We build handling machines in a small casting and machining works. Our warehouse customers still stack lidded totes onto pallets by hand, so we need a floor-standing palletizing robot arm with a tote gripper.

1. Volume is 300 a year. Direct cost should stay below €38,000 each, without the control cabinet.
2. It carries 180 kg, gripper included, at 3.15 m from its turning axis.
3. Totes measure 580 x 400 x 322 mm and weigh up to 50 kg. The hand grips on the short ends are 350 mm long, with their underside 70 mm below the lid's top.
4. On the pallet, totes touch end to end, with 10 mm between long sides. Only one long side is open to the gripper.
5. The lid stays shut in transit. The tote stays held if power or air fails.
6. Tote bottoms go from 150 to 1,800 mm above the floor, at 1.6 to 2.5 m from the axis.
7. The arm swings 180° each way, and turns a tote at least 150° each way. Totes stay level within 0.5°.
8. Top speeds are 130°/s for the swing and 300°/s for turning the tote. They may drop with heavy loads far out.
9. Placing repeats within ±0.5 mm.
10. The fixed structure fits a 1,700 mm square on a concrete slab. Total mass is below 3,000 kg.
11. Other tools must fit: flange to ISO 9409-1, 160 mm bolt circle.
12. A separate cabinet supplies 480 V, 24 V and air at 6 bar. All lines connect at one place, less than 1 m above the floor.
13. The hall is dusty, with occasional water spray.
14. Joint positions survive two years without power. With the drives off, staff can free any joint at the arm.
15. Our largest lathe turns 450 mm. We can't grind gear teeth.

# The design

**What the load does to the joints**

The load alone puts 180 × 9.81 × 3.15 = 5.6 kN m on the turning axis. At the shoulder, arms and load together ask for about 8.3 kN m when the lower arm leans far out; that is my estimate from the link masses. Load and wrist (about 90 kg) put (180 + 90) × 9.81 × 1.35 = 3.6 kN m on the upper arm. A tote never has to tilt, so four driven axes are enough.

**Keeping motors off the elbow**

A plain serial arm carries its elbow drive at the elbow. A suitable motor and reducer weigh about 91 kg, which adds 91 × 9.81 × 1.28 = 1.1 kN m at the shoulder. I put both drives on the shoulder line instead, one in each cheek of the frame. The left one turns the lower arm. The right one turns a 500 mm crank, and a 1,280 mm drive rod carries its motion to the upper arm's tail.

The links are 1,280 and 1,350 mm, with 300 mm from turning axis to shoulder and 260 mm from wrist pivot to flange. The corner between crank and lower arm must stay between 20° and 160°, or the parallelogram folds. The greatest reach is therefore with the lower arm at 80° and the upper arm 10° down: 300 + 1,261 + 1,329 + 260 = 3,150 mm.

**Level without a fifth motor**

A driven tilt axis would hold 180 × 9.81 × 0.26 = 459 N m from the load alone. It needs another motor and reducer of about 17 kg at the wrist, with more cables. The cost aim rules that out. Two levelling rods and a three-cornered elbow link hold the wrist parallel to the frame.

Their levers are 450 mm long. With the upper arm 120° down, the upper rod's effective lever shrinks to 450 × sin 162° = 139 mm, and the load's force rises to 3.3 kN. The 42 x 4 mm tube buckles near 99 kN.

**Carrying the arm's weight**

The shoulder reducers are rated at 4.41 kN m, about half of what the lower arm needs. A counterweight 500 mm behind the shoulder would weigh about 790 kg to give the missing moment, which breaks the mass limit. A spring balancer does it instead, from the elbow shaft to a pin 271 mm from the shoulder.

Two packs of nested coil springs work in series and pull from 9.5 to 21 kN. At 85° of lean that gives 21 × 0.271 = 5.7 kN m. The drive is left with 3.4 kN m at most over the range, by my estimate. The price is hard-worked wire: 8 × 13,270 × 191 / (π × 21³) = 697 MPa, or about 810 with the coil's curvature. The springs must be shot-peened and preset.

**Drives and gears**

| Axis | Ratio | Rated / peak, kN m | Motor at top speed, rpm |
|---|---|---|---|
| Waist | 160 | 3.1 / 7.8 | 3,470 |
| Lower arm, crank | 171 | 4.36 / 10 | 3,705 |
| Flange | 81 | 0.48 / 1.3 | 4,050 |

Cost decides that the three main axes share one type of 5.5 kW servo motor, and both shoulder axes one type of reducer. That makes 900 motors a year, equal but for the lower arm's brake. The common brake holds 40 × 171 = 6.8 kN m at the shoulder. If the balancer failed far out, the lower arm's brake would face the whole 8.3 kN m, and with 40 N m the loaded arm would come down. That motor therefore has a dearer brake of 55 N m: 55 × 171 = 9.4 kN m, still under the drive's peak. At the same width a brake 38 mm long grows to about 38 × 55 / 40 = 52 mm, so I draw this motor 20 mm longer; its maker has still to confirm the length.

The waist reducer is hollow for the cables, so its motor stands beside it and drives through a 32-tooth pinion and a 144-tooth gear. Since we can't grind teeth, both are toughened 42CrMo4 and finish-hobbed on ground seats. Each has its tooth gaps widened by 0.12 mm. At full reach that play is 0.24 / 180 / 35.6 × 3,150 = 0.12 mm.

**Castings for the arm, plate for the column**

Base, frame, arms, crank, drive rod, elbow link and wrist housing are sand-cast ductile iron. They combine bearing seats, hollow beams and lugs that would take many welded pieces, and 300 a year pays for patterns. Near its harness opening load and wrist bend the upper arm with 3.0 kN m; over about 280,000 mm³ that is 11 MPa. Facing stock of 4 mm and bevelled cast seats suit the milling. The shoulder motor flanges are 416 mm across, inside the lathe's limit.

Without a column, at 2.5 m out the flange rises only to 2,120 mm, and a tote's bottom, 677 mm lower, to 1,443 mm. A welded pedestal of 645 mm brings it to 2,088. It is laser-cut plate round a rolled drum, 914 mm across.

At the waist bearing's limit of 20.6 kN m, a weight of 2,750 kg acts 0.76 m off centre, past the floor plate's edge at 0.735. The plate therefore takes twelve anchors. They aren't in the model yet; their size and pull must be worked out for the buyer's slab.

**Reaching a tote from one side**

Side grippers need room at the ends, and suction would lift the lid. Here a frame stands behind the open long side, and two 15 mm aluminium tines pass under the hand grips. Their outer faces are 562 mm apart, inside the tote's 580. Their tips pass the far rim by 2 mm. Barbs 8 mm high stand behind the grips.

Two guided cylinders of 32 mm bore press padded bars on the lid with π/4 × 32² × 0.6 = 480 N each. The valve keeps its position without power, and pilot check valves trap the air. The tines bear that force as well as the tote. At a tine's root, 25 kg at 298 mm and 480 N at 212 mm give 175 N m, or about 18 MPa in a 15 x 63 mm section.

**Cables through a full turn**

Everything enters by a connector plate at the base's rear. Nine lines rise through the waist's 98 mm tube. Between their clip and the frame's seal they hang free for 592 mm, so half a turn twists them by 304° a metre; I buy cable rated for 360. Five lines follow the arms inside the castings, with slack at shoulder and elbow. An outside conduit serves the gripper and limits its turning to 170° each way.

**Stops, memory and hand release**

A fixed pin and a fixed dog can't allow a whole turn, so the dog swings 31° before a lug backs it. The pin is S355 and can be drawn and changed. Axes 2 and 3 end on polyurethane buffers that meet steel crush cups. Peak torque gives 10 / 0.25 = 40 kN there. In a full-speed overrun the cup should fold at about 85 kN; this is an estimate.

A 3.6 Ah battery feeds the turn counter at about 0.1 mA. Four guarded buttons on the left cheek release the brakes, one axis each. If its brake stayed open, an arm that nobody has propped up would drop at once, so the release board opens the lower arm's and the crank's brakes only in short pulses while their buttons are held. How short is to be tested with 180 kg before any robot is delivered. No weight turns the waist or the flange, which are pushed round by hand, so their brakes stay open as long as the button is held.

**Assembly and service**

The pedestal is welded, faced and bolted down. Frame, waist reducer and base go on as one unit. Lower arm and crank are lowered between the cheeks, and the reducers and motors follow from outside. Then come upper arm, drive rod, wrist, levelling rods and balancer, and last harness, covers and gripper. The balancer is closed in a press, and two long screws hold its piston while it is changed. The waist harness comes out through the base without lifting the robot.

**Check against the brief**

1. Cost: not costed; quotes and shop hours must be summed against €38,000 before release. Shared drives, castings, coil springs and undriven levelling serve it.
2. Load and reach: 3,150 mm met in geometry. Static torques of 3.4 and 3.75 kN m at the shoulder are within the rated 4.36 by estimate; the loaded arm is to be tested.
3. Tote: its size and grips fit, and the tines carry 50 kg at 18 MPa, where 6061-T6 has a fatigue strength of about 95: met.
4. Gaps: 9 mm inside each end and 2 mm past the far rim, in a gap of 10: met.
5. Lid and holding: 960 N on the lid. Once the trapped air has leaked out, the tote still lies on the tines, behind the barbs, but only the bars' own weight presses the lid. How long the trapped air lasts is to be tested.
6. Heights: met from 1.6 to 2.5 m. For a bottom at 150 mm the lower arm leans at most 65° of its 85, and the upper arm points at most 90° down of its 120. At the far edge a tote's bottom still reaches 1,937 mm when the tote hangs 198 mm nearer the axis than the flange.
7. Movement: 180° of swing each way, met. The controller allows the tote 170° each way; the conduit's slack there is to be tested. Level within about 0.2° by estimate, to be tested.
8. Speeds: met by motor and ratio, with 3,470 of 4,000 rpm for the swing and 4,050 of 4,500 for the tote. The controller must slow heavy, far-out moves to spare the waist bearing.
9. Repeatability: to be tested. First the reducers' lost motion must be added to the gears' 0.12 mm.
10. Footprint: 1,510 x 1,470 mm with the rear eye bolt, inside 1,700: met. Mass: 2,615 kg, but summing the links gives about 190 kg more. That is too near 3,000 for an estimate, so it isn't shown until all pieces are summed from the model.
11. Flange: eleven M12 threads and a dowel hole on 160 mm, round a 100 mm pilot: met.
12. Supplies: met at the one connector plate, 745 mm above the floor.
13. Dust and spray: gaskets, shaft seals and drain vents are provided; to be tested.
14. Memory: 3.6 Ah / 0.1 mA = 4.1 years by estimate, to be tested. Hand release: met for waist and flange while the cabinet supplies 24 V, not yet shown for the shoulder axes; the arm must be supported first, and the length of the shoulder brakes' pulses is still to be tested with 180 kg.
15. Shop limits: 416 mm turned of 450, and teeth hobbed, not ground: met.

Still open are the hard-worked springs and the untried crush cups; the shoulder axes can't reach all their limits together. The springs' fatigue life between about 370 and 810 MPa must be worked out before release. Before any arm runs at full speed, a cup must be crushed in a press to show that it folds near 85 kN.

design.py (build123d, millimetres) builds the pieces and their assembly, and ends with product, the parts list, where each made piece names the folder of its shop programs. Its other words: bodies: what moves as one, the first standing still; joins: how the copies of a body hold; joints: a tree, each at 0 in the pose drawn; stops: copies that meet at the end of a range; loops: pins that close a linkage; couples: gears, screws, belts and cables; followers: pushed along until they touch; springs: their two ends; cables: drawn only; order: each copy with the way it comes from, and how far; show: about six seconds of the product at work; stands: false if it is held, hung or bolted down; mounted: what a wall, door or bench holds; pushed: stays until it is moved on; yearly: how many are made in a year; spec: the ratings, loads, sizes and flows of such a product; drives: what moves each axis; tools: tool points with their payload. Part 1 of 6:

FILE: design.py
"""Four-axis parallel-link palletizer, 180 kg at 3.15 m, on its pedestal, with a fork-and-clamp tote gripper.

Every link is drawn with x forward, y to the robot's left and z up.
"""
import math
from collections import namedtuple
from functools import cache

from build123d import *


# ---------------------------------------------------------------- axes and links
BASE_HEIGHT = 645  # floor to the underside of the base
SHOULDER_X, SHOULDER_Z = 300, 815
LOWER_LENGTH, UPPER_LENGTH, CRANK_LENGTH = 1280, 1350, 500
FLANGE_X, FLANGE_Z = 260, -247  # from the wrist pivot
LEVER, REAR_LEVER_ANGLE, FRONT_LEVER_ANGLE = 450, 160, 42  # the short sides of the levelling parallelograms
LOWER_ROD_Y, UPPER_ROD_Y, BALANCER_Y = -380, -170, 274
BALANCER_PIN = (325, 1085)
AXIS_1, AXIS_2, AXIS_3, AXIS_4 = -110, 19, 22, 0
TOOL_ZERO = 110  # axis 4 is zeroed where the gripper's conduit hangs free
RANGES = {"axis 1": (-180, 180, AXIS_1), "axis 2": (-42, 85, AXIS_2), "axis 3": (-20, 120, AXIS_3), "axis 4": (-300, 300, AXIS_4)}
LEAST_CORNER = 20  # between lower arm and crank

# ---------------------------------------------------------------- shop standards
DRAFT, STOCK, LEAD_IN = 1.5, 4, 1
EDGE_BREAK, THIN_BREAK = 0.5, 0.3  # on cut edges that a hand meets, and on those of sheet under 2 mm
SEAT_BEVEL = STOCK + 1  # cast round a seat, so that facing it leaves no square edge
PRESS, SLIP, PILOT_PLAY = 0.05, 0.01, 0.06  # on the diameter, all taken on the shaft; press and slip fits are ground
TURNED_PRESS, MILLED_PLAY = 0.1, 0.2  # for thin turned rings, and for covers' spigots in milled bores; large seats of reducers and bearings are ground
CORD, CORD_GROOVE, THIN_CORD, THIN_GROOVE = 3.5, (2.8, 4.4), 2.5, (2, 3.5)  # O-rings, and their grooves' depth and width: squeezed by a fifth
PITCH = {3: 0.5, 4: 0.7, 5: 0.8, 6: 1, 8: 1.25, 10: 1.5, 12: 1.75, 16: 2, 20: 2.5, 24: 3}
TAP_DRILL = {3: 2.5, 4: 3.3, 5: 4.2, 6: 5, 8: 6.8, 10: 8.5, 12: 10.2, 16: 14, 20: 17.5, 24: 21}
CLEAR = {3: 3.4, 4: 4.5, 5: 5.5, 6: 6.6, 8: 9, 10: 11, 12: 13.5, 16: 17.5, 20: 22}
POINT = 0.3  # height of a drill's point, in diameters
SIDES = {"+X": (1, 0, 0), "-X": (-1, 0, 0), "+Y": (0, 1, 0), "-Y": (0, -1, 0), "+Z": (0, 0, 1), "-Z": (0, 0, -1)}
BOTH = (("+Y", 1), ("-Y", -1))
UP, DOWN = (Align.CENTER, Align.CENTER, Align.MIN), (Align.CENTER, Align.CENTER, Align.MAX)


# ---------------------------------------------------------------- sketching and forming
def polar(radius, angle, centre=(0, 0)):
    return (centre[0] + radius * math.cos(math.radians(angle)), centre[1] + radius * math.sin(math.radians(angle)))


def ring(diameter, count, start=0.0, centre=(0, 0)):
    return [polar(diameter / 2, start + 360 * k / count, centre) for k in range(count)]


def grid(us, vs):
    return [(u, v) for u in us for v in vs]


def outline(*corners):
    """A flat outline through corners (u, v) or (u, v, radius)."""
    if sum(a[0] * b[1] - b[0] * a[1] for a, b in zip(corners, corners[1:] + corners[:1])) < 0:
        corners = corners[::-1]
    with BuildSketch(mode=Mode.PRIVATE) as sketch:
        Polygon(*[c[:2] for c in corners], align=None)
        for u, v, radius in [c for c in corners if len(c) == 3]:
            fillet(sketch.vertices().sort_by_distance((u, v, 0))[0], radius)
    return sketch.face()


def belt(*circles):
    """The outline that runs anticlockwise round circles (u, v, radius); a negative radius is a hollow."""
    runs = []
    for (u0, v0, r0), (u1, v1, r1) in zip(circles, circles[1:] + circles[:1]):
        out = math.degrees(math.atan2(v1 - v0, u1 - u0) - math.acos((r0 - r1) / math.hypot(u1 - u0, v1 - v0)))
        runs.append((polar(r0, out, (u0, v0)), polar(r1, out, (u1, v1)), out))
    edges = []
    for k, (u, v, r) in enumerate(circles):
        sweep = (runs[k][2] - runs[k - 1][2]) % 360 - 360 * (r < 0)
        edges += [Edge.make_three_point_arc(runs[k - 1][1], polar(r, runs[k - 1][2] + sweep / 2, (u, v)), runs[k][0]), Edge.make_line(*runs[k][:2])]
    return Face(Wire(edges))


def disc(centre, radius):
    return Face(Wire.make_circle(radius, Plane((*centre, 0))))


def side_plane(y):
    """For side views: u is x, v is z."""
    return Plane.XZ.offset(-y)


def pad(face, z0, z1, edge=0, draft=DRAFT, bevel=0):
    """A plan outline drawn from z0 to z1 with draft, its far edge rounded or bevelled."""
    with BuildPart(mode=Mode.PRIVATE) as body:
        extrude(face, amount=abs(z1 - z0) - bevel, taper=draft)
        if edge:
            fillet(body.edges().group_by(Axis.Z)[-1], edge)
        if bevel:
            extrude(body.faces().sort_by(Axis.Z)[-1], amount=bevel, taper=45)
    return Pos(0, 0, z0) * (body.solid() if z1 > z0 else body.solid().mirror(Plane.XY))


def slab(face, y0, y1, edge=0, draft=DRAFT, bevel=0):
    """The same for a side view, from y0 to y1."""
    return Plane.XZ * pad(face, -y0, -y1, edge, draft, bevel)


def web(face, y0, parting, y1, edge=0, draft=DRAFT, bevel=0):
    """A side view drawn both ways from the mould's parting."""
    return slab(face, parting, y0, edge, draft, bevel) + slab(face, parting, y1, edge, draft, bevel)


def fore_and_aft(face, x0, x1):
    """A front view (u is y, v is z) drawn from x0 to x1."""
    return Solid.extrude(Plane.YZ.offset(x0) * face, (x1 - x0, 0, 0))


def turned(profile):
    """A half section (radius, z), turned about z."""
    with BuildPart(mode=Mode.PRIVATE) as body:
        revolve(Plane.XZ * outline(*profile), axis=Axis.Z)
    return body.part


def beam(rows, along, wall=0):
    """A cast beam along X or Z through rows (station, from, to, y0, y1, bevel): eight-sided, with soft corners and the parting's ridge in the middle."""
    sections = []
    for station, u0, u1, y0, y1, bevel in rows:
        u0, u1, y0, y1, bevel = u0 + wall, u1 - wall, y0 + wall, y1 - wall, bevel - 0.4 * wall
        mid, lean, soft = (y0 + y1) / 2, (y1 - y0) / 2 * math.tan(math.radians(2 * DRAFT)), 0.8 * bevel
        half = lambda y, way: [(u0 + lean, y - way * bevel, soft), (u0 + lean + bevel, y, soft), (u1 - lean - bevel, y, soft), (u1 - lean, y - way * bevel, soft)]
        face = outline((u0, mid), *half(y0, -1), (u1, mid), *half(y1, 1)[::-1])
        sections.append((Plane.XY.offset(station) if along == "Z" else Plane.ZY.offset(-station)) * face)
    with BuildPart(mode=Mode.PRIVATE) as body:
        loft(sections)
    return body.solid()


# ---------------------------------------------------------------- machined features
# side: where the tool comes from; level: the finished face along that axis; spots: places on the other two axes, in the order x, y, z
Cut = namedtuple("Cut", "kind name side level spots d depth inner countersink", defaults=(0, 0))


def faced(name, side, level, spots, size, inner=0, stock=STOCK + 1):
    """A round seat about a hole of the inner diameter; or, if size is a pair, an oblong one with a rim of that width."""
    return Cut("face", name, side, level, spots, size, stock, inner)


def bored(name, side, level, spots, d, depth, cored=None):
    return Cut("bore", name, side, level, spots, d, depth, d - 2 * STOCK if cored is None else cored)


def drilled(name, side, level, spots, d, depth, countersink=0):
    return Cut("drill", name, side, level, spots, d, depth, countersink)


def tooling(side, level, spots, depth):
    """Holes by which a casting is screwed to the machine's plate"""
    return drilled("tooling holes", side, level, spots, 8, depth)


def tapped(name, side, level, spots, d, depth, fine=0):
    return Cut("tap", name, side, level, spots, d, depth, fine)


def tapped_open(name, side, level, spots, d, depth):
    """A thread that no screw covers; its mouth is countersunk."""
    return tapped(name, side, level, spots, d, depth)._replace(countersink=d + 2 * LEAD_IN)


def filler(name, side, level, at, wall):
    """Tapped right through a wall, for a plug or fitting."""
    return tapped(name, side, level, [at], 16, wall + 3, 1.5)


def lead_in(name, side, level, spots, d, depth):
    """A cone of 30 degrees at the mouth of a bore that a seal enters."""
    return Cut("lead", name, side, level, spots, d, depth)


def broken_rim(name, side, level, spots, d):
    """The edge break round the outside of a disc."""
    return Cut("rim", name, side, level, spots, d, EDGE_BREAK)


def broken_mouth(name, side, level, spots, d):
    """The same at the mouth of a hole or a sunk seat."""
    return Cut("mouth", name, side, level, spots, d, EDGE_BREAK)


def sync_mark(side, level, at):
    """One of two small holes that stand in line when their axis is at zero"""
    return drilled("sync mark", side, level, [at], 4, 6)


def reamed(name, side, level, spots, d, depth):
    return Cut("ream", name, side, level, spots, d, depth)


def mouths(cut):
    axis = "XYZ".index(cut.side[1])
    return [(*spot[:axis], cut.level, *spot[axis:]) for spot in cut.spots]


def seats(cut, lift=0.0):
    """A place at each mouth, lift above the face, with z pointing out."""
    return [Plane(at, z_dir=SIDES[cut.side]).location * Pos(0, 0, lift) for at in mouths(cut)]


def first_drill(cut):
    """Diameter and full depth of the drill that goes in first."""
    if cut.kind == "tap":
        return (cut.d - cut.inner if cut.inner else TAP_DRILL[cut.d]), cut.depth + 2 * (cut.inner or PITCH[cut.d])
    return (cut.d - (0.2 if cut.d <= 13 else 0.5), cut.depth + 1) if cut.kind == "ream" else (cut.d, cut.depth)


def cutter(cut):
    """The metal that one such cut takes, with its mouth at z = 0."""
    if isinstance(cut.d, tuple):
        with BuildPart(mode=Mode.PRIVATE) as tool:
            with BuildSketch():
                RectangleRounded(*(cut.d if cut.side[1] == "Z" else cut.d[::-1]), 10)
            extrude(amount=cut.depth)
        return tool.part
    r, deep = cut.d / 2, cut.depth
    if cut.kind == "slot":
        return pad(belt((0, -cut.inner / 2, r), (0, cut.inner / 2, r)), 0, -deep, draft=0)
    if cut.kind == "slit":
        return Box(cut.d, cut.d, deep, align=(Align.CENTER, Align.CENTER, Align.MAX), mode=Mode.PRIVATE)
    if cut.kind in ("face", "groove"):
        return turned([(0, 0), (r, 0), (r, deep), (0, deep)])
    if cut.kind == "bore":
        return turned([(0, 0), (r + LEAD_IN, 0), (r, -LEAD_IN), (r, -deep), (0, -deep)])
    if cut.kind == "lead":
        return turned([(0, 0), (r + deep * math.tan(math.radians(30)), 0), (r - 1, -deep - math.sqrt(3)), (0, -deep - math.sqrt(3))])
    if cut.kind == "rim":
        return turned([(r - deep - 1, 1), (r + 1, 1), (r + 1, -deep - 1)])
    if cut.kind == "mouth":
        return turned([(0, 1), (r + deep + 1, 1), (r - 1, -deep - 1), (0, -deep - 1)])
    if cut.kind == "peg":
        return turned([(r - LEAD_IN, 0), (r, -LEAD_IN), (r, -deep), (cut.inner / 2, -deep), (cut.inner / 2, 0)])
    drill, drill_depth = first_drill(cut)
    sink = (cut.inner if cut.kind == "drill" else cut.countersink) / 2
    mouth = [(sink, 1), (sink, 0), (r, r - sink)] if sink else [(r, 1)]
    step = [(r, -deep), (drill / 2, -deep)] if drill < cut.d else []
    return turned([(0, 1), *mouth, *step, (drill / 2, -drill_depth), (0, -drill_depth - POINT * drill)])


def machine(*cuts):
    """Takes these seats, bores and holes from the piece that is being built."""
    for kinds in (("face",), ("bore", "peg", "groove", "slot", "slit", "drill", "tap", "ream"), ("lead", "rim", "mouth")):
        tools = [place * tool for cut in cuts if cut.kind in kinds for tool in [cutter(cut)] for place in seats(cut)]
        if tools:
            add(tools, mode=Mode.SUBTRACT, clean=False)


# ---------------------------------------------------------------- the bought drives and bearings that size the castings
# Two-stage cycloidal reducers, from the output face (z = 0) toward the motor
Reducer = namedtuple("Reducer", "carrier pilot flange flange_from flange_to height hollow case_screw case_holes out_screw out_holes ratio pilot_seal face_seal")
WAIST_REDUCER = Reducer(330, 380, 440, 40, 68, 110, 138, 12, ring(412, 16, 11.25), 16, ring(270, 12, 15), 35.6, 78, 210)
ARM_REDUCER = Reducer(280, 328, 370, 55, 85, 90, 70, 12, ring(350, 16), 16, [polar(105, group + step) for group in (90, 210, 330) for step in (-15, 0, 15)], 171, 45, 250)
WRIST_OUT_CIRCLE = ring(80, 12, 15)  # a dowel and eleven screws, which alone grip with 2500 N m
WRIST_REDUCER = Reducer(124, 154, 183, 22, 40, 62, 30, 8, ring(169, 8, 22.5), 10, WRIST_OUT_CIRCLE[1:], 81, 50, 40)
RECESS = 4  # an output face is piloted this deep
# Servo motors, from the flange (z = 0) to the end cover
Motor = namedtuple("Motor", "side bevel flange circle screw pilot length cover stator gap journal seal bearing race shoulder shaft tip key end_screw brake_room")
MAIN_MOTOR = Motor(168, 42, 16, 200, 12, 130, 205, 41, 150, 98, 35, 47, 72, 17, 8, 28, 44, (8, 7, 32), 10, 41)
LOWER_MOTOR = MAIN_MOTOR._replace(length=225, brake_room=61)  # its brake holds the loaded lower arm even without the balancer
WRIST_MOTOR = Motor(120, 31, 12, 145, 8, 95, 135, 30, 104, 66, 25, 35, 47, 12, 8, 16, 28, (5, 5, 16), 5, 27)
MOTOR_PILOT_LENGTH = 7
# Sealed spherical roller bearings: bore, outside, width
EYE_BEARING, ROD_BEARING, CRANK_BEARING = (35, 72, 28), (50, 90, 28), (100, 150, 37)
# Taper roller bearings 30212 and 32008
Taper = namedtuple("Taper", "bore outside width cone cup roller count angle lean apex")
ELBOW_BEARING = Taper(60, 110, 23.75, 22, 19, 11.8, 19, 15, 13.2, -170)
WRIST_BEARING = Taper(40, 68, 19, 19, 14.5, 6.6, 22, 13.9, 12.4, -114)
# The rod eyes turn on overhung studs
STUD_SEAT, STUD_DEPTH, STUD_FACE = 40, 38, 26  # the boss's face lies STUD_FACE from the middle of the eye
BUFFER_D, BUFFER_HEIGHT, BUFFER_RADIUS, BUFFER_Y = 50, 30, 252, 165
REAR_LEVER, FRONT_LEVER = polar(LEVER, REAR_LEVER_ANGLE), polar(LEVER, FRONT_LEVER_ANGLE)
SHOULDER_AT, ORIGIN = (SHOULDER_X, SHOULDER_Z), (0, 0)
SYNC_2, SYNC_3, SYNC_D = polar(268, 65), polar(268, 104), 8  # with axis 2 or 3 at zero, a gauge pin goes through the cheek into the hub's lug
# The stop of axis 1: a dog under the frame swings aside for the pin on the base until a lug backs it, at 183 degrees either way
STOP_PIN_AT, STOP_PIN_D, STOP_PIN_SEAT, STOP_PIN_DEPTH, STOP_PIN_TOP = (-305, 0), 50, 238, 90, 377
STOP_BOSS_R, STOP_PIN_PRESS = 70, 0.03
DOG_AT, DOG_LENGTH, DOG_HALF, DOG, DOG_SWING, DOG_SEAT = (420, 0), 125, 20, 20, 31, 380
turned_by = lambda spots, angle, by: [polar(math.hypot(u, v), angle + math.degrees(math.atan2(v, u)), by) for u, v in spots]


def stud_seat(name, side, y, at, boss, depth=STUD_DEPTH + 2, seat=STUD_SEAT):
    level = y - STUD_FACE * SIDES[side][1]
    return [faced(name + " face", side, level, [at], boss + 6), bored(name + " seat", side, level, [at], seat, depth, 0)]


def blind_stud_seat(name, y, at, boss):
    """On the right, with a thread in its floor for the screw that goes through the stud"""
    face, seat = stud_seat(name, "-Y", y, at, boss)
    return [face, seat, tapped(name + " screw", "-Y", seat.level + seat.depth, [at], 12, 26)]


# ---------------------------------------------------------------- base
BASE_HALF, BASE_REAR, BASE_FOOT, BASE_NECK, BASE_WALL = 372, -725, 88, 238, 18
BOX_TOP, BOX_WALL_X = 222, -640  # the connector box
WAIST_SEAT, WAIST_UNDERSIDE, TUBE_D = BASE_NECK - RECESS, 194, 110
BASE_BOLTS = [polar(400, diagonal + step) for diagonal in (45, 135, 225, 315) for step in (-7.5, 7.5)]
BOLT_PAD_TOP, BOLT_SEAT_D = BASE_FOOT + 6, 56
BASE_BOLT_SEAT, BASE_UNDER, LEDGE_TOP = 80, 10, 28  # the soles stand proud of the underside, which takes the bottom plate
SOLES, SOLE_R, DOWEL_BOSS_R = [polar(385, a) for a in (45, 135, 225, 315)], 90, 24
BASE_DOWELS = [(0, -345), (0, 345)]
LID_AT, LID_SIZE, LID_LEVEL = (-537, 0), (186, 650), BOX_TOP + 1
SOCKET_PLATE_AT, SOCKET_PLATE_SIZE = (0, 100), (580, 150)
BASE_PLAN = ((BASE_REAR, -BASE_HALF, 25), (350, -BASE_HALF, 150), (427, 0, 900), (350, BASE_HALF, 150), (BASE_REAR, BASE_HALF, 25))
BASE_ROOM = ((-440, -346, 20), (328, -346, 124), (400, 0, 870), (328, 346, 124), (-440, 346, 20))
LID_SCREWS = tapped("lid screws", "+Z", LID_LEVEL, grid((LID_AT[0] - 82, LID_AT[0] + 82), (-312, 0, 312)), 6, 14)
SOCKET_PLATE_SCREWS = tapped("connector plate screws", "-X", BOX_WALL_X, grid((-278, -93, 93, 278), (36, 164)), 6, 12)
TUBE_SCREWS = tapped("cable tube screws", "-Z", WAIST_UNDERSIDE, ring(128, 4, 45), 6, 14)
WAIST_OUT_SCREWS = drilled("reducer screws", "+Z", WAIST_SEAT, WAIST_REDUCER.out_holes, CLEAR[16], WAIST_SEAT - WAIST_UNDERSIDE + 1)
BASE_DOWEL_SEATS = [bored("guide dowel seat", "-Z", 0, BASE_DOWELS[:1], 20, 26, 0), Cut("slot", "guide dowel slot", "-Z", 0, BASE_DOWELS[1:], 20.04, 26, 3)]
WAIST_DRAIN = filler("oil drain", "-Z", WAIST_UNDERSIDE, (0, 90), WAIST_SEAT - WAIST_UNDERSIDE)
EARTH_SCREW = tapped("earth screw", "+Z", 185, [(-588, -250)], 6, 14)
BASE_CLIP = tapped("harness clip", "+Z", LEDGE_TOP, [(-485, -32)], 8, 12)  # on a rib under the lid
HARNESS_BRACKET_SCREWS = tapped("harness bracket screws", "+Z", LEDGE_TOP, grid(BASE_CLIP.spots[0][:1], (36, 86)), 8, 12)  # on the same rib
BOTTOM_PLAN = ((-642, -368, 8), (347, -368, 146), (423, 0, 896), (347, 368, 146), (-642, 368, 8))
BOTTOM_SCREWS = tapped("bottom plate screws", "-Z", BASE_UNDER, [(x, way * y) for x, y in ((-626, 115), (-626, 350), (-515, 355), (-195, 355), (-55, 355), (195, 355), (385, 120)) for way in (1, -1)], 6, 13)
REAR_EYE = tapped("eye bolt", "-X", BASE_REAR + 3, [(-270, 204)], 12, 24)
BASE_TOOLING = tooling("+Z", BASE_FOOT, grid((-150, 150), (-325, 325)), BASE_WALL + 4)
BASE_PLUGS = tapped("tooling hole plugs", "+Z", BASE_FOOT, BASE_TOOLING.spots, 10, BASE_WALL + 2, 1)
BASE_DRAINS, DRAIN_HEAD = [(-570, 220), (-200, 0)], 4.5  # one each side of the harness rib, clear of the pedestal; their heads stay above the soles
DOME_PAD, DOME_PAD_SIZE = Pos(296, 0, 104) * Rot(0, 27, 0), (70, 104)  # the raised flat on the dome's front
BASE_CUTS = [
    BASE_TOOLING, BASE_PLUGS,
    faced("sole", "-Z", 0, SOLES, 2 * SOLE_R + 10),
    faced("dowel bosses", "-Z", 0, BASE_DOWELS, 54),
    faced("screw seat", "-Z", WAIST_UNDERSIDE, [ORIGIN], 316, TUBE_D - 2 * STOCK),
    faced("neck", "+Z", BASE_NECK, [ORIGIN], 474, WAIST_REDUCER.carrier - 20),
    bored("reducer pilot", "+Z", BASE_NECK, [ORIGIN], WAIST_REDUCER.carrier, RECESS, TUBE_D - 2 * STOCK),
    bored("cable tube bore", "+Z", WAIST_SEAT, [ORIGIN], TUBE_D, WAIST_SEAT - WAIST_UNDERSIDE + 1),
    lead_in("cable tube bore", "-Z", WAIST_UNDERSIDE, [ORIGIN], TUBE_D, 3),
    faced("stop pin boss", "+Z", STOP_PIN_SEAT, [STOP_PIN_AT], 2 * STOP_BOSS_R), bored("stop pin seat", "+Z", STOP_PIN_SEAT, [STOP_PIN_AT], STOP_PIN_D, STOP_PIN_DEPTH),
    sync_mark("+X", 232.5, (0, BASE_NECK - 10)),
    faced("lid seat", "+Z", LID_LEVEL, [LID_AT], (LID_SIZE[0] + 12, LID_SIZE[1] + 12), 32),
    faced("bolt seats", "+Z", BASE_BOLT_SEAT, BASE_BOLTS, BOLT_SEAT_D, stock=44),
    broken_mouth("bolt seats", "+Z", BOLT_PAD_TOP, BASE_BOLTS[5:] + BASE_BOLTS[:3], BOLT_SEAT_D),  # the two rearmost run into the slope of the box
    bored("bolt holes", "-Z", 0, BASE_BOLTS, 30, BASE_BOLT_SEAT + 1, 0),
    faced("earth boss", "+Z", EARTH_SCREW.level, EARTH_SCREW.spots, 26), Cut("slot", "oil channel", "+Z", WAIST_SEAT, [(0, 80)], 18, 5, 20),
    WAIST_OUT_SCREWS, LID_SCREWS, SOCKET_PLATE_SCREWS, TUBE_SCREWS, *BASE_DOWEL_SEATS, WAIST_DRAIN, EARTH_SCREW, BASE_CLIP, HARNESS_BRACKET_SCREWS, BOTTOM_SCREWS, REAR_EYE,
    *[tapped_open("lifting eye", side, way * 369, [(-378, 165)], 16, 30) for side, way in BOTH],
    *[tapped_open("earth and guide holes", side, way * 370.5, [(-20, 62), (-600, 70)], 10, 12) for side, way in BOTH],
]


def round_the_feet(margin):
    """Outlines that take in the soles and the dowel bosses, and run out over the base's edge."""
    return [belt((x, y, r + margin), (1.6 * x, 1.6 * y, r + margin)) for spots, r in ((SOLES, SOLE_R), (BASE_DOWELS, DOWEL_BOSS_R)) for x, y in spots]


@cache
def base_casting():
    with BuildPart() as base:
        add(pad(outline(*BASE_PLAN), BASE_UNDER, BOX_TOP))
        add(slab(outline((-420, BOX_TOP), (-325, BASE_FOOT, 40), (500, BASE_FOOT), (500, BOX_TOP)), -400, 400, draft=0), mode=Mode.SUBTRACT)
        fillet(base.edges().filter_by(Axis.Y).sort_by_distance((-420, 0, BOX_TOP))[0], 30)
        fillet([e for e in base.edges() if e.bounding_box().min.Z > BASE_FOOT - 1 and not (-450 < e.center().X < 0 and abs(e.center().Y) < 1)], 12)
        add(slab(outline((-660, 0), (BASE_REAR - 5, 205), (BASE_REAR - 5, 0)), -400, 400, draft=0), mode=Mode.SUBTRACT)
        # the dome that sweeps up to the neck, the bolt pads, the soles and the lifting ears
        add(turned([(0, BASE_FOOT - 8), (330, BASE_FOOT - 8), (330, BASE_FOOT - 1), (234, 136, 60), (232, BASE_NECK + STOCK), (0, BASE_NECK + STOCK)]))
        for first, second in zip(BASE_BOLTS[::2], BASE_BOLTS[1::2]):
            add(pad(belt((*first, 37), (*second, 37)), BASE_FOOT - 5, BOLT_PAD_TOP, 5))
        add([pad(outline(*BASE_PLAN), BASE_UNDER, -STOCK) & pad(disc(at, SOLE_R), BASE_UNDER + 1, -STOCK - 1) for at in SOLES])
        add(pad(belt((*STOP_PIN_AT, 50), (-225, 0, 56)), BASE_FOOT - 4, STOP_PIN_SEAT - 8, 6))  # ties the stop pin's boss to the neck
        add(pad(disc(STOP_PIN_AT, STOP_BOSS_R), BASE_FOOT - 4, STOP_PIN_SEAT + STOCK, bevel=SEAT_BEVEL))
        add(DOME_PAD * pad(oblong(*DOME_PAD_SIZE, 10), -6, 3, draft=35))
        for _, way in BOTH:
            add(slab(belt((-378, 165, 36), (-400, 110, 30), (-362, 100, 30)), way * 335, way * 369, 6, 0))
        add(pad(oblong(LID_SIZE[0] + 7, LID_SIZE[1] + 7, 12, LID_AT), BOX_TOP - 5, LID_LEVEL + STOCK, bevel=SEAT_BEVEL + 1))
        # the rooms under the dome, round the bolt bosses and in the box
        add(turned([(0, -10), (318, -10), (316, 74, 25), (215, 124, 70), (213, WAIST_UNDERSIDE + 3, 20), (156, WAIST_UNDERSIDE + 3), (154, WAIST_UNDERSIDE - STOCK),
                    (TUBE_D / 2 - STOCK, WAIST_UNDERSIDE - STOCK), (TUBE_D / 2 - STOCK, 260), (0, 260)]), mode=Mode.SUBTRACT)
        bosses = [belt((x, y, 33), (1.2 * x, 1.2 * y, 30)) for x, y in BASE_BOLTS] + [disc(at, DOWEL_BOSS_R) for at in BASE_DOWELS]
        add(pad(outline(*BASE_ROOM), -10, BASE_FOOT - BASE_WALL, 12) - [pad(boss, -STOCK, BASE_FOOT) for boss in bosses], mode=Mode.SUBTRACT)
        add([pad(disc(at, DOWEL_BOSS_R + 0.5), BASE_UNDER + 1, -STOCK) for at in BASE_DOWELS])
        add(pad(disc(STOP_PIN_AT, STOP_PIN_D / 2 - STOCK), 50, STOP_PIN_SEAT + 20, draft=0), mode=Mode.SUBTRACT)
        inside = BASE_HALF - BASE_WALL
        add(pad(outline(*[(x, y, 30) for x, y in ((BOX_WALL_X + 20, -inside), (-430, -inside), (-430, inside), (BOX_WALL_X + 20, inside))]), -10, BOX_TOP - BASE_WALL, 12), mode=Mode.SUBTRACT)
        add(slab(outline((-450, -10), (-368, -10), (-366, 110, 20), (-426, 194, 10), (-450, 194)), -312, 312, draft=0), mode=Mode.SUBTRACT)
        with BuildSketch(Plane.XY.offset(150)):
            with Locations(LID_AT):
                RectangleRounded(LID_SIZE[0] - 46, LID_SIZE[1] - 50, 25)
        extrude(amount=100, mode=Mode.SUBTRACT)
        add(pad(belt((BOX_WALL_X + 14, EARTH_SCREW.spots[0][1], 11), (*EARTH_SCREW.spots[0], 11)), 162, EARTH_SCREW.level + STOCK))
        # the ledges that the bottom plate seals on, and the rib for the harness
        walls, rib = outline((-636, -362), (340, -362, 138), (414, 0, 885), (340, 362, 138), (-636, 362)), BASE_CLIP.spots[0][0]
        for ledge in (*round_the_feet(17), *[disc(at, 14) for at in BOTTOM_SCREWS.spots], outline((rib - 15, -400), (rib + 15, -400), (rib + 15, 400), (rib - 15, 400))):
            extrude(Plane.XY.offset(BASE_UNDER) * (ledge & walls), amount=LEDGE_TOP - BASE_UNDER, dir=(0, 0, 1))
        # the porch behind the connector plate, under its guard bar
        add(slab(outline((BOX_WALL_X, -10), (BOX_WALL_X, 240), (-676, 240), (-676, 186, 8), (-740, 186), (-740, -10)), 8 - inside, inside - 8, draft=0), mode=Mode.SUBTRACT)
        add(fore_and_aft(disc(REAR_EYE.spots[0], 15), REAR_EYE.level, REAR_EYE.level + 20))
        with BuildSketch(Plane.YZ.offset(BOX_WALL_X - 5)):
            with Locations(SOCKET_PLATE_AT):
                RectangleRounded(SOCKET_PLATE_SIZE[0] - 50, SOCKET_PLATE_SIZE[1] - 46, 20)
        extrude(amount=45, mode=Mode.SUBTRACT)
    return base.part


def make_base():
    with BuildPart() as base:
        add(base_casting())
        machine(*BASE_CUTS)
    return base.part


STOP_PIN_R, STOP_PIN_FOOT = (STOP_PIN_D + STOP_PIN_PRESS) / 2, STOP_PIN_SEAT - STOP_PIN_DEPTH
STOP_PIN_PROFILE = [(0, STOP_PIN_FOOT), (STOP_PIN_R - 1, STOP_PIN_FOOT), (STOP_PIN_R, STOP_PIN_FOOT + 3), (STOP_PIN_R, STOP_PIN_TOP - 2), (STOP_PIN_R - 2, STOP_PIN_TOP), (0, STOP_PIN_TOP)]
STOP_PIN_THREAD = tapped("puller thread", "+Z", STOP_PIN_TOP, [ORIGIN], 16, 24)


def make_stop_pin():
    """The weak link, in S355: it bears the 31 kN of the drive's peak and bends at 54, with the boss at half its yield through the wall. After a crash it is drawn and changed."""
    return revolved(STOP_PIN_PROFILE, STOP_PIN_THREAD)


# ---------------------------------------------------------------- frame
CHEEK_IN, CHEEK_EDGE, CHEEK_OUT, CHEEK_FACE, CHEEK_R = 194, 238, 298, 303, 282
OUTPUT_Y = 185  # the output faces of the two shoulder reducers
SKIRT_Z, SKIRT_R, FLOOR_UNDER, FLOOR_TOP, SHELF_Y = 243, 250, 386, 456, 388
GEAR_MODULE, PINION_TEETH, WHEEL_TEETH = 2.5, 32, 144
WAIST_MOTOR_AT, WAIST_MOTOR_Z = polar(GEAR_MODULE * (PINION_TEETH + WHEEL_TEETH) / 2, 120), 462
GEAR_ROOM, FLOOR_WELL = (398, 438), 412
HORN_PIN = polar(LEVER, REAR_LEVER_ANGLE, SHOULDER_AT)
CASE_ROOM = ARM_REDUCER.flange + 6  # also the motor flange's pilot
FLANGE_HOLES = ring(398, 16, 11.25)
# The end stops of axes 2 and 3: each buffer meets a steel cup on a lug of the cheek. The drive's peak, 40 kN, only squeezes the buffer. An overrun at top speed with 180 kg brings 2.1 kJ:
# the cup's wall folds at 85 kN over 28 mm, which takes 2.4 kJ and spares the castings. Cup, cap and buffer are then changed
FRONT_STOP, REAR_STOP, LOW_STOP, STOP_Y, STOP_R = -39, 146, -81, 140, 222  # the faces that the buffers meet, as angles from forward
CRUSH_D, CRUSH_WALL, CRUSH_LENGTH, CRUSH_END, CRUSH_RADIUS = 44, 3, 40, 6, 250
CRUSH_HEIGHT = CRUSH_LENGTH + 2 * CRUSH_END
Stop = namedtuple("Stop", "angle turn way root")  # turn: 1 if the buffer comes anticlockwise; way: 1 on the left; root: the y that its lug rises from
END_STOPS = [Stop(FRONT_STOP, -1, 1, 276), Stop(REAR_STOP, 1, 1, 240), Stop(FRONT_STOP, -1, -1, 276), Stop(LOW_STOP, 1, -1, 276)]
CRUSH_HOLE = tapped("crush cup screw", "+Z", 0, [ORIGIN], 10, 22)
BAY_COVER = ((168, 397, 10), (378, 397, 12), (464, 640, 14), (425, 640, 6), (SHOULDER_X, 568, 214), (185, 634, 4), (168, 634, 6))  # its top follows the motor flange
BALANCER_SEAT, BALANCER_BOSS = 50, 84
BAY = ((192, 418, 15), (364, 418, 15), (416, 566, 15), (192, 566, 15))
BAY_WALL, BAY_BOX = 12, ((180, 420), (378, 420), (441, 600), (180, 600, 20))  # the bay is a closed box
CHEEK_HOLE, CHEEK_HOLE_D, CHEEK_POCKET = (320, 515), 48, 274  # for the cables of motor 3
CHEEK_ROOM = ((50, FLOOR_TOP - 18, 16), (418, FLOOR_TOP - 18, 24), (474, 632, 20), (300, 575, 200), (55, 680, 20))
HORN_ROOM = ((*HORN_PIN, 28), (-5, 850, 16), (60, 1000, 22))
TUBE_SEAL, SEAL_BOSS_R = (TUBE_D, 130, 12), 90
GEAR_BEARING, GEAR_BEARING_Z, GEAR_BEARING_FLOAT = (130, 165, 18), 424, 0.5  # the centre gear's upper bearing; the lower one, in the reducer, locates it
TUBE_CAP_SCREWS = tapped("tube cap screws", "+Z", WAIST_MOTOR_Z, ring(164, 6, 30), 5, 11)
shoulder = lambda spots: [(SHOULDER_X + u, SHOULDER_Z + v) for u, v in spots]
WAIST_CASE_SCREWS = tapped("waist reducer screws", "-Z", WAIST_SEAT + WAIST_REDUCER.flange_to, WAIST_REDUCER.case_holes, 12, 26)
WAIST_MOTOR_SCREWS = tapped("waist motor screws", "+Z", WAIST_MOTOR_Z, ring(MAIN_MOTOR.circle, 4, 45, WAIST_MOTOR_AT), 12, 22)
ARM_CASE_SCREWS = [tapped("reducer screws", side, way * (OUTPUT_Y + ARM_REDUCER.flange_from), shoulder(ARM_REDUCER.case_holes), 12, 24) for side, way in BOTH]
FLANGE_SCREWS = [tapped("motor flange screws", side, way * CHEEK_FACE, shoulder(FLANGE_HOLES), 8, 20) for side, way in BOTH]
BAY_SCREWS = tapped("board cover screws", "+Y", CHEEK_FACE, [(180, 408), (370, 408), (440, 620), (180, 577)], 6, 14)
BAY_GLANDS = tapped("cable glands", "+Y", CHEEK_IN + BAY_WALL, grid(range(213, 364, 30), (478,)), 16, BAY_WALL + 3, 1.5)
CABLE_COVER_SCREWS = tapped("cable cover screws", "+Y", CHEEK_FACE, [(62, 630), (125, 500)], 6, 14)
WAIST_FILLER = filler("oil filler", "+Z", FLOOR_TOP, (-150, -40), FLOOR_TOP - GEAR_ROOM[1])
FRAME_CLIPS = tapped("harness clips", "+Z", FLOOR_TOP, [(26, 322), (212, -26)], 8, 12)
FRAME_EARTH = tapped("earth screw", "+Z", FLOOR_TOP, [(200, -90)], 6, 14)
DOG_SCREW = tapped("stop dog screw", "-Z", DOG_SEAT, [DOG_AT], 12, 21)
FRAME_TOOLING = [tooling("+Z", FLOOR_WELL, grid((275, 370), (-130, 0, 130)), FLOOR_WELL - FLOOR_UNDER + 1), tooling("+Y", 228, [(300, 1133), (372, 1130)], 36)]
FRAME_CUTS = [
    *FRAME_TOOLING,
    faced("skirt", "-Z", SKIRT_Z, [ORIGIN], 2 * SKIRT_R + 6, WAIST_REDUCER.flange - 2),
    bored("waist flange room", "-Z", SKIRT_Z, [ORIGIN], WAIST_REDUCER.flange + 6, WAIST_CASE_SCREWS.level - SKIRT_Z),
    faced("waist reducer seat", "-Z", WAIST_CASE_SCREWS.level, [ORIGIN], WAIST_REDUCER.flange, WAIST_REDUCER.pilot - 2 * STOCK),
    bored("waist reducer pilot", "-Z", WAIST_CASE_SCREWS.level, [ORIGIN], WAIST_REDUCER.pilot, 21),
    faced("waist motor seat", "+Z", WAIST_MOTOR_Z, [WAIST_MOTOR_AT], (186, 186)),
    bored("waist motor pilot", "+Z", WAIST_MOTOR_Z, [WAIST_MOTOR_AT], MAIN_MOTOR.pilot, WAIST_MOTOR_Z - GEAR_ROOM[1] + 1),
    faced("seal boss", "+Z", WAIST_MOTOR_Z, [ORIGIN], 2 * SEAL_BOSS_R + 6, TUBE_D),
    faced("gear bearing boss", "-Z", GEAR_BEARING_Z, [ORIGIN], 204, GEAR_BEARING[1] - 2 * STOCK),
    bored("gear bearing seat", "-Z", GEAR_BEARING_Z, [ORIGIN], GEAR_BEARING[1], GEAR_BEARING[2] + GEAR_BEARING_FLOAT, TUBE_D + 8),
    bored("tube seal seat", "+Z", WAIST_MOTOR_Z, [ORIGIN], TUBE_SEAL[1], TUBE_SEAL[2] + 2, TUBE_D + 8),
    *[cut for side, way in BOTH for cut in (
        faced("cheek", side, way * CHEEK_FACE, [SHOULDER_AT], 436, CASE_ROOM - 2 * STOCK),
        bored("motor flange pilot", side, way * CHEEK_FACE, [SHOULDER_AT], CASE_ROOM, CHEEK_FACE - OUTPUT_Y - ARM_REDUCER.flange_from),
        faced("reducer seat", side, way * (OUTPUT_Y + ARM_REDUCER.flange_from), [SHOULDER_AT], ARM_REDUCER.flange, ARM_REDUCER.pilot - 2 * STOCK),
        bored("reducer pilot", side, way * (OUTPUT_Y + ARM_REDUCER.flange_from), [SHOULDER_AT], ARM_REDUCER.pilot, 26))],
    faced("board cover seat", "+Y", CHEEK_FACE, [(318, 517)], (303, 256)),
    *stud_seat("balancer stud", "+Y", BALANCER_Y, BALANCER_PIN, BALANCER_BOSS, BALANCER_Y - STUD_FACE - CHEEK_IN + 1, BALANCER_SEAT),
    *blind_stud_seat("levelling stud", LOWER_ROD_Y, HORN_PIN, 76),
    faced("cable cover bosses", "+Y", CHEEK_FACE, CABLE_COVER_SCREWS.spots, 26),
    WAIST_CASE_SCREWS, WAIST_MOTOR_SCREWS, *ARM_CASE_SCREWS, *FLANGE_SCREWS, BAY_SCREWS, BAY_GLANDS, CABLE_COVER_SCREWS, WAIST_FILLER, FRAME_CLIPS, TUBE_CAP_SCREWS,
    tapped_open("fork-lift holes", "+Y", SHELF_Y, [(130, 414), (-140, 414)], 24, 36), tapped_open("bracket hole", "+Y", SHELF_Y, [(-5, 414)], 10, 16),
    faced("stop dog boss", "-Z", DOG_SEAT, [DOG_AT], 46), DOG_SCREW, FRAME_EARTH, sync_mark("+X", SKIRT_R, (0, SKIRT_Z + 10)),
    faced("sync hole seat", "+Y", 214, shoulder([SYNC_2]), 20, stock=15), reamed("sync hole", "+Y", 214, shoulder([SYNC_2]), SYNC_D, 22),
    faced("sync hole seat", "-Y", -250, shoulder([SYNC_3]), 20, stock=26), reamed("sync hole", "-Y", -250, shoulder([SYNC_3]), SYNC_D, 58),
]
SKIRT_PADS, SKIRT_PAD_R, SKIRT_PAD_Z = 24, 268, 318


def cheek_outline(inset, horn):
    """inset: how far the rounded shoulder has drawn in."""
    low = FLOOR_UNDER + inset / 25
    rear = [(*HORN_PIN, 60 - inset / 3), (-135, 720, -150 - inset / 5)] if horn else []
    edges = belt((*SHOULDER_AT, CHEEK_R - inset), *rear, (50 + inset / 5, low + 30, 30), (432 - inset * 0.9, low + 30, 30)).edges()
    return Face(Wire([*[edges[0].trim(k / 3, (k + 1) / 3) for k in range(3)], *edges[1:]]))


def stop_lug(stop):
    """Its face carries the crush cup."""
    corners = [(STOP_R, CRUSH_HEIGHT, 3), (CHEEK_R - 7, CRUSH_HEIGHT, 3), (CHEEK_R - 32, CRUSH_HEIGHT + 74, 10), (STOP_R - 22, CRUSH_HEIGHT + 54, 10)]
    return Pos(*SHOULDER_AT) * Rot(0, 0, stop.angle) * outline(*[(u, stop.turn * v, r) for u, v, r in corners])


def crush_seat(stop):
    """On the lug's face, with z pointing at the buffer."""
    (x, z), (nx, nz) = turned_by([(CRUSH_RADIUS, stop.turn * CRUSH_HEIGHT)], stop.angle, SHOULDER_AT)[0], polar(1, stop.angle - 90 * stop.turn)
    return Plane((x, stop.way * BUFFER_Y, z), z_dir=(nx, 0, nz))

@cache
def frame_casting():
    with BuildPart() as frame:
        for side, way in BOTH:
            stations = ((CHEEK_IN, 0), (CHEEK_EDGE, 3), (268, 20), (CHEEK_OUT, 54))
            loft([side_plane(way * y) * cheek_outline(inset, way < 0) for y, inset in stations])
            add(slab(disc(SHOULDER_AT, 216), way * (CHEEK_OUT - 10), way * (CHEEK_FACE + STOCK), bevel=SEAT_BEVEL))
        # the floor with its shelves, and the skirt round the waist reducer
        add(pad(outline((445, -215), (445, 215), (165, 270), (165, SHELF_Y, 12), (-172, SHELF_Y, 12), (-225, 270, 60), (-292, 0, 270), (-172, LOWER_ROD_Y + STUD_FACE, 30), (150, LOWER_ROD_Y + STUD_FACE, 20), (150, -270)),
                FLOOR_UNDER, FLOOR_TOP, draft=0))
        chamfer(frame.edges().filter_by(Axis.X).sort_by_distance((0, SHELF_Y, FLOOR_TOP))[0], 8)
        add(turned([(0, SKIRT_Z - STOCK), (SKIRT_R, SKIRT_Z - STOCK), (SKIRT_R, 272), (SKIRT_R + 8, 280), (SKIRT_R + 8, FLOOR_UNDER + 5), (0, FLOOR_UNDER + 5)]))
        with BuildSketch(Plane.XY.offset(281)):
            with PolarLocations(SKIRT_PAD_R - 12, SKIRT_PADS):
                RectangleRounded(24, 40, 5)
        extrude(amount=FLOOR_UNDER + 5 - 281)
        add([pad(seat, FLOOR_TOP - 5, WAIST_MOTOR_Z + STOCK, draft=0, bevel=SEAT_BEVEL) for seat in (disc(ORIGIN, SEAL_BOSS_R + 1), oblong(180, 180, 16, WAIST_MOTOR_AT))])
        add(pad(outline((235, -186, 40), (425, -186, 30), (425, 186, 30), (235, 186, 40)), FLOOR_TOP + 1, FLOOR_WELL, 24, 5), mode=Mode.SUBTRACT)  # the well where the harness lies
        add(pad(outline((-300, -400), (12, -400), (12, -222, 20), (-130, -185, 200), (-300, -20)), FLOOR_TOP + 1, FLOOR_WELL + 6, draft=0), mode=Mode.SUBTRACT)
        add(pad(outline((-110, 296, 16), (100, 285, 16), (100, 362, 16), (-110, 362, 16)), FLOOR_UNDER - 1, FLOOR_TOP - 20, 10), mode=Mode.SUBTRACT)
        # the balancer's lug, with the top of the left cheek cut back for the drawbar as far as the front stop's crush cup lets the arm go
        add(slab(outline((190, 1125), (300, 1036, 80), (352, 1030), (580, 956), (580, 1200), (190, 1200)), 226, 330, draft=0), mode=Mode.SUBTRACT)
        add(slab(outline((225, 1040), (508, 972), (480, 1072, 20), (410, 1098, 25), (385, 1146, 16), (285, 1146, 16)), CHEEK_IN, 228, 5))
        add(slab(disc(BALANCER_PIN, BALANCER_BOSS / 2), 220, BALANCER_Y - STUD_FACE + STOCK))
        add(slab(disc(HORN_PIN, 41), -CHEEK_OUT + 10, LOWER_ROD_Y + STUD_FACE - STOCK, draft=3))
        add(slab(Face(outline(*BAY_COVER).wire().offset_2d(1.5)), CHEEK_OUT - 10, CHEEK_FACE + STOCK, draft=0, bevel=SEAT_BEVEL))
        add([slab(disc(at, 11), CHEEK_OUT - 16, CHEEK_FACE + STOCK) for at in CABLE_COVER_SCREWS.spots])
        for side, way in BOTH:
            seat = OUTPUT_Y + ARM_REDUCER.flange_from
            room = [(0, 150), (ARM_REDUCER.pilot / 2 + 3, 150), (ARM_REDUCER.pilot / 2 + 3, seat - 25), (ARM_REDUCER.pilot / 2 - STOCK, seat - 25), (ARM_REDUCER.pilot / 2 - STOCK, seat + STOCK),
                    (CASE_ROOM / 2 - STOCK, seat + STOCK), (CASE_ROOM / 2 - STOCK, 330), (0, 330)]
            axis = Plane((SHOULDER_X, 0, SHOULDER_Z), x_dir=(0, 0, 1), z_dir=(0, way, 0))
            add(axis * turned(room), mode=Mode.SUBTRACT)
            groove = axis * Rot(0, 0, 55) * (Plane.XZ * outline((200, 180), (260, 180), (254, 232, 14), (204, 232, 14)))
            revolve(groove, axis=Axis(axis.origin, axis.z_dir), revolution_arc=287 if way > 0 else 360, mode=Mode.SUBTRACT)
            add(slab(outline(*CHEEK_ROOM), way * (CHEEK_IN - 1), way * CHEEK_POCKET, 14, 3), mode=Mode.SUBTRACT)
            window = Plane((SHOULDER_X, 0, SHOULDER_Z), x_dir=(0, 1, 0), z_dir=(math.cos(math.radians(14)), 0, math.sin(math.radians(14))))
            add(window * pad(outline(*[(way * y, v, 16) for y, v in ((242, -31), (310, -31), (310, 31), (242, 31))]), 300, 222, 8), mode=Mode.SUBTRACT)  # the sling pocket
        for stop in END_STOPS:
            add(slab(stop_lug(stop), stop.way * stop.root, stop.way * STOP_Y, draft=0))
        add(pad(disc(DOG_AT, DOG_HALF), FLOOR_UNDER + 2, DOG_SEAT - STOCK))
        for way in (1, -1):
            lug = turned_by([(-40, way * DOG_HALF), (-108, way * DOG_HALF), (-108, way * 60), (-40, way * 60)], -way * DOG_SWING, DOG_AT)
            add(pad(outline(*[(*at, 5) for at in lug]), FLOOR_UNDER + 2, DOG_SEAT - 27, draft=0))
        add(slab(belt(*HORN_ROOM), 1 - CHEEK_IN, -262, 10, 3), mode=Mode.SUBTRACT)  # the horn is hollow
        add(slab(outline(*BAY_BOX), CHEEK_IN, CHEEK_POCKET + 2, draft=0))
        add([slab(outline(*BAY), CHEEK_FACE + 2 * STOCK, BAY_GLANDS.level, 8), slab(disc(CHEEK_HOLE, CHEEK_HOLE_D / 2), -250, -330, draft=0)], mode=Mode.SUBTRACT)
        # the rooms of the waist reducer and its gears
        seat, wide, pilot, boss = WAIST_CASE_SCREWS.level, WAIST_REDUCER.flange / 2 + 3 - STOCK, WAIST_REDUCER.pilot / 2, GEAR_BEARING[1] / 2 - STOCK
        add(turned([(0, 230), (wide, 230), (wide, seat - STOCK), (pilot - STOCK, seat - STOCK), (pilot - STOCK, seat + 20), (pilot + 3, seat + 20), (pilot + 3, seat + 42), (228, seat + 42, 10),
                    (228, 392, 10), (pilot + 3, 392), (pilot + 3, GEAR_ROOM[1], 6), (100, GEAR_ROOM[1], 4), (97, GEAR_BEARING_Z - STOCK), (boss, GEAR_BEARING_Z - STOCK),
                    (boss, GEAR_ROOM[1]), (TUBE_D / 2 + 4, GEAR_ROOM[1]), (TUBE_D / 2 + 4, 480), (0, 480)]), mode=Mode.SUBTRACT)
        add(pad(disc(WAIST_MOTOR_AT, MAIN_MOTOR.pilot / 2 - STOCK), 480, GEAR_ROOM[0], 8, 0), mode=Mode.SUBTRACT)
        add(pad(disc(WAIST_MOTOR_SCREWS.spots[3], 15), GEAR_ROOM[1] + 2, GEAR_ROOM[1] - 13, 5))  # keeps that screw's hole out of the oil
    return frame.part


def skirt_holes():
    """Tapped M12, for optional waist stops: (mouth, outward)."""
    return [((*polar(SKIRT_PAD_R, 360 * k / SKIRT_PADS), SKIRT_PAD_Z), (*polar(1, 360 * k / SKIRT_PADS), 0)) for k in range(SKIRT_PADS)]


SKIRT_HOLE = tapped_open("stop holes", "+X", SKIRT_PAD_R, [(0, SKIRT_PAD_Z)], 12, 20)


def make_frame():
    with BuildPart() as frame:
        add(frame_casting())
        machine(*FRAME_CUTS)
        hole = cutter(SKIRT_HOLE)
        add([Plane(at, z_dir=out) * hole for at, out in skirt_holes()], mode=Mode.SUBTRACT, clean=False)
        add([crush_seat(stop) * cutter(CRUSH_HOLE) for stop in END_STOPS], mode=Mode.SUBTRACT, clean=False)
    return frame.part


# ---------------------------------------------------------------- lower arm
LOWER_ROWS = [(0, -70, 196, -132, 132, 50), (160, -55, 215, -133, 133, 55), (320, -44, 217, -136, 136, 56), (480, -46, 208, -140, 140, 56), (640, -56, 192, -143, 143, 54),
              (800, -70, 170, -145, 145, 48), (960, -82, 144, -147, 147, 38), (1120, -86, 112, -148, 148, 24), (LOWER_LENGTH, -82, 82, -148, 148, 16)]
LOWER_WALL, FOOT_R, FOOT_HALF, ARCH_HALF, HUB_R, HUB_RIM = 13, 148, 135, 85, 215, OUTPUT_Y + RECESS
FORK_HALF, FORK_FACE, FORK_R, CROTCH = 98, 152, 88, 950
SLEEVE_D, RING_FLOAT = 70, 0.08  # the crank bearing's outer ring floats in its seat, 2 mm off its floor, since the two reducers locate the shoulder
ARM_LUG = (55, 95)  # its two faces, as angles from forward
ELBOW_AT = (0, LOWER_LENGTH)
# The elbow shaft is pressed into the left ear. The right ear is slit: once the bearings are set, an M16 screw draws it shut on the sleeve, and the thin sleeve on the shaft
EAR_MIDDLE = -(FORK_HALF + FORK_FACE) / 2
SHAFT_SEAT, EAR_SLIT, PINCH_Z, PINCH_SEAT = 72, 4, LOWER_LENGTH + 52, 32
PINCH_SCREW = tapped("pinch screw", "-X", EAR_SLIT / 2, [(EAR_MIDDLE, PINCH_Z)], 16, 40)
PINCH_HOLES = [bored("pinch screw head", "-X", -FORK_R, PINCH_SCREW.spots, 26, FORK_R - PINCH_SEAT, 0), drilled("pinch screw", "-X", -PINCH_SEAT, PINCH_SCREW.spots, CLEAR[16], PINCH_SEAT - 2)]


def hub_cuts(side, way):
    """The seat of a shoulder reducer's output."""
    return [faced("hub rim", side, way * HUB_RIM, [ORIGIN], 326, ARM_REDUCER.carrier - 20), bored("reducer pilot", side, way * HUB_RIM, [ORIGIN], ARM_REDUCER.carrier, RECESS, 150),
            tapped("reducer screws", side, way * OUTPUT_Y, ARM_REDUCER.out_holes, 16, 34)]


def hub(way, *lugs):
    """The disc that a shoulder reducer drives, with the lugs for its buffers, each between two angles."""
    section = [(0, STOP_Y - 12), (FOOT_R - 10, STOP_Y - 12), (FOOT_R + 20, STOP_Y)] if way > 0 else [(0, STOP_Y)]
    section += [(HUB_R, STOP_Y, 8), (HUB_R - 2, HUB_RIM - 3, 6), (160, HUB_RIM - 3), (159, HUB_RIM + STOCK), (80, HUB_RIM + STOCK), (74, HUB_RIM - 18, 6), (0, HUB_RIM - 18)]
    with BuildPart(mode=Mode.PRIVATE) as body:
        add(Plane(ORIGIN, x_dir=(0, 0, -1), z_dir=(0, way, 0)) * turned(section))
        for lug in lugs:
            corners = [polar(180, lug[0]), (*polar(CHEEK_R - 4, lug[0]), 5), (*polar(CHEEK_R + 8, sum(lug) / 2), 150), (*polar(CHEEK_R - 4, lug[1]), 5), polar(180, lug[1])]
            add(slab(outline(*corners), way * (STOP_Y + 2 if way < 0 else 110), way * (HUB_RIM - 1), 3, 0))
    return body.part


def buffer_seat(angle, turn, way):
    """On a lug's face, with z pointing out; turn: 1 if that is anticlockwise."""
    (x, z), (nx, nz) = polar(BUFFER_RADIUS, angle), polar(1, angle + 90 * turn)
    return Plane((x, way * BUFFER_Y, z), z_dir=(nx, 0, nz))


BUFFER_HOLE = tapped("buffer", "+Z", 0, [ORIGIN], 10, 24)
FOLD_SEAT = (-80, LOWER_LENGTH / 2)  # the drive rod meets this buffer when the parallelogram folds either way
ARM_BUFFERS = [buffer_seat(ARM_LUG[0], -1, 1), buffer_seat(ARM_LUG[1], 1, 1), Plane((FOLD_SEAT[0], 0, FOLD_SEAT[1]), z_dir=SIDES["-X"])]
LOWER_TOOLING = tooling("+Y", HUB_RIM - 3, [polar(186, a) for a in (130, 180, 230, 280)], 48)
FOOT_CLIP = drilled("harness post", "-Y", -FOOT_HALF, [(100, -40)], CLEAR[8], FOOT_HALF - ARCH_HALF + 1, 18)
FORK_CLIP = drilled("harness post", "-Y", 4 - FORK_FACE, [(-20, 1085)], CLEAR[8], FORK_FACE - FORK_HALF - 3, 18)
LOWER_FRONT_HOLE = tapped("spare hole", "+X", 217, [(0, 350)], 6, 7)
LOWER_CUTS = [
    LOWER_TOOLING, FOOT_CLIP, FORK_CLIP, drilled("sync hole", "+Y", HUB_RIM - 1, [SYNC_2], SYNC_D, 16), LOWER_FRONT_HOLE,
    *hub_cuts("+Y", 1),
    faced("crank bearing boss", "-Y", -FOOT_HALF - 1, [ORIGIN], 196, 130), bored("crank bearing seat", "-Y", -FOOT_HALF - 1, [ORIGIN], CRANK_BEARING[1] + RING_FLOAT, 45, 136),
    *[faced("fork ear", side, way * FORK_FACE, [ELBOW_AT], 126, SLEEVE_D - 2 * STOCK) for side, way in BOTH],
    *[bored("elbow shaft bore", side, way * FORK_FACE, [ELBOW_AT], d, FORK_FACE - FORK_HALF + 1, SLEEVE_D - 2 * STOCK) for (side, way), d in zip(BOTH, (SHAFT_SEAT, SLEEVE_D))],
    Cut("slit", "ear slit", "-X", -EAR_SLIT / 2, [(EAR_MIDDLE, LOWER_LENGTH + 60)], 60, EAR_SLIT), *PINCH_HOLES, PINCH_SCREW,
]
ARCH = ((-ARCH_HALF, -320), (ARCH_HALF, -320), (ARCH_HALF, 100, 60), (-ARCH_HALF, 100, 60))
FORK_GAP = ((0, CROTCH - 14, 70), (FORK_HALF, CROTCH + 55, 70), (FORK_HALF, 1420), (-FORK_HALF, 1420), (-FORK_HALF, CROTCH + 55, 70))
LOWER_ROOM = [(0, -50, 170, -85, 85, 45), *[(*row[:4], row[4] - 5, row[5]) for row in LOWER_ROWS[1:6]], (960, -82, 144, -132, 130, 38), (1120, -80, 105, -85, 85, 30)]


@cache
def lower_arm_casting():
    with BuildPart() as arm:
        add(beam(LOWER_ROWS, "Z"))
        add(web(belt((0, 0, FOOT_R), (112, 10, 62), (45, 170, 80)), -FOOT_HALF, 0, FOOT_HALF, 25))
        add(web(disc(ELBOW_AT, FORK_R), 2 - FORK_FACE, 0, FORK_FACE - 2, 10))
        add(web(disc(ELBOW_AT, 65), -FORK_FACE - STOCK, 0, FORK_FACE + STOCK, bevel=SEAT_BEVEL))
        add(slab(disc(ORIGIN, 95), -120, -FOOT_HALF - 1 - STOCK))
        add(hub(1, ARM_LUG))
        x, z = FOLD_SEAT
        add(slab(outline((x, z - 26, 6), (x, z + 26, 6), (x + 36, z + 70), (x + 36, z - 70)), -24, 24, draft=0))
        add(pad(outline((-200, -48), (-84, -48, 12), (-84, 48, 12), (-200, 48)), 60, 220, draft=0), mode=Mode.SUBTRACT)  # room for the drive rod while that buffer gives
        add(Pos(45, 300) * Rot(0, -2, 0) * turned([(0, 300), (120, 300), (166, 390, 200), (160, 940, 200), (120, 1040), (0, 1040)]), mode=Mode.SUBTRACT)  # the scoop beside the balancer
        add(beam(LOWER_ROOM, "Z", LOWER_WALL), mode=Mode.SUBTRACT)
        add([fore_and_aft(outline(*gap), -300, 300) for gap in (ARCH, FORK_GAP)], mode=Mode.SUBTRACT)
        add(slab(disc(ORIGIN, 122), ARCH_HALF - 30, STOP_Y - 14, 12), mode=Mode.SUBTRACT)
        add([slab(disc(ORIGIN, 68), -150, -60, draft=0), slab(disc(ELBOW_AT, SLEEVE_D / 2 - STOCK), -170, 170, draft=0)], mode=Mode.SUBTRACT)
    return arm.part


def make_lower_arm():
    with BuildPart() as arm:
        add(lower_arm_casting())
        machine(*LOWER_CUTS)
        add([seat * cutter(BUFFER_HOLE) for seat in ARM_BUFFERS], mode=Mode.SUBTRACT, clean=False)
    return arm.part


# ---------------------------------------------------------------- crank and drive rod
CLEVIS_HALF, CLEVIS_FACE, CLEVIS_R, PIN_D = 42, 84, 64, 60
TAIL_AT = (-CRANK_LENGTH, 0)
CRANK_ROWS = [(-CRANK_LENGTH, -58, 58, -78, 78, 14), (-410, -102, 26, -84, 78, 16), (-320, -136, -4, -128, 52, 20), (-230, -152, -6, -176, -70, 20), (-140, -140, -5, -183, -143, 10)]
CRANK_ROOM = [(-440, -88, 36, -78, 78, 16), (-380, -115, 12, -95, 74, 17), (-320, -136, -4, -128, 38, 20), (-250, -149, -8, -165, -68, 20)]  # drawn in where the left wall slants
CRANK_WALL, CRANK_LUG = 20, (90, 117)
CRANK_LOW_LUG = (-132, -110)
CRANK_BUFFERS = [buffer_seat(CRANK_LUG[0], -1, -1), buffer_seat(CRANK_LOW_LUG[1], 1, -1)]
JOURNAL_END = -FOOT_HALF - 1 + 43


def clevis_cuts():
    return [cut for side, way in BOTH for cut in (faced("clevis ear", side, way * CLEVIS_FACE, [TAIL_AT], 96, PIN_D - 2 * STOCK),
                                                  bored("pin bore", side, way * CLEVIS_FACE, [TAIL_AT], PIN_D, CLEVIS_FACE - CLEVIS_HALF + 1))]


def clevis(gap):
    """Forks the end of the link that is being built, for the drive rod."""
    add(web(disc(TAIL_AT, CLEVIS_R), 3 - CLEVIS_FACE, 0, CLEVIS_FACE - 3, 10))
    add(web(disc(TAIL_AT, 47), -CLEVIS_FACE - STOCK, 0, CLEVIS_FACE + STOCK, bevel=SEAT_BEVEL))
    add(slab(outline(*gap), -CLEVIS_HALF, CLEVIS_HALF, draft=0), mode=Mode.SUBTRACT)
    add(slab(disc(TAIL_AT, PIN_D / 2 - STOCK), -100, 100, draft=0), mode=Mode.SUBTRACT)


CRANK_GAP = ((-620, -140), (-440, -140), (-405, -48, 40), (-350, -30), (-350, -12), (-270, 14), (-270, 120), (-620, 120))
CRANK_TOOLING = tooling("-Y", 3 - HUB_RIM, [polar(186, a) for a in (50, 150, 280, 340)], 48)
CRANK_CUTS = [CRANK_TOOLING, *hub_cuts("-Y", -1), *clevis_cuts(), faced("journal end", "+Y", JOURNAL_END, [ORIGIN], 124),
              Cut("peg", "journal", "+Y", JOURNAL_END, [ORIGIN], CRANK_BEARING[0] - PILOT_PLAY, CRANK_BEARING[2], 130), drilled("sync hole", "-Y", 1 - HUB_RIM, [SYNC_3], SYNC_D, 16)]
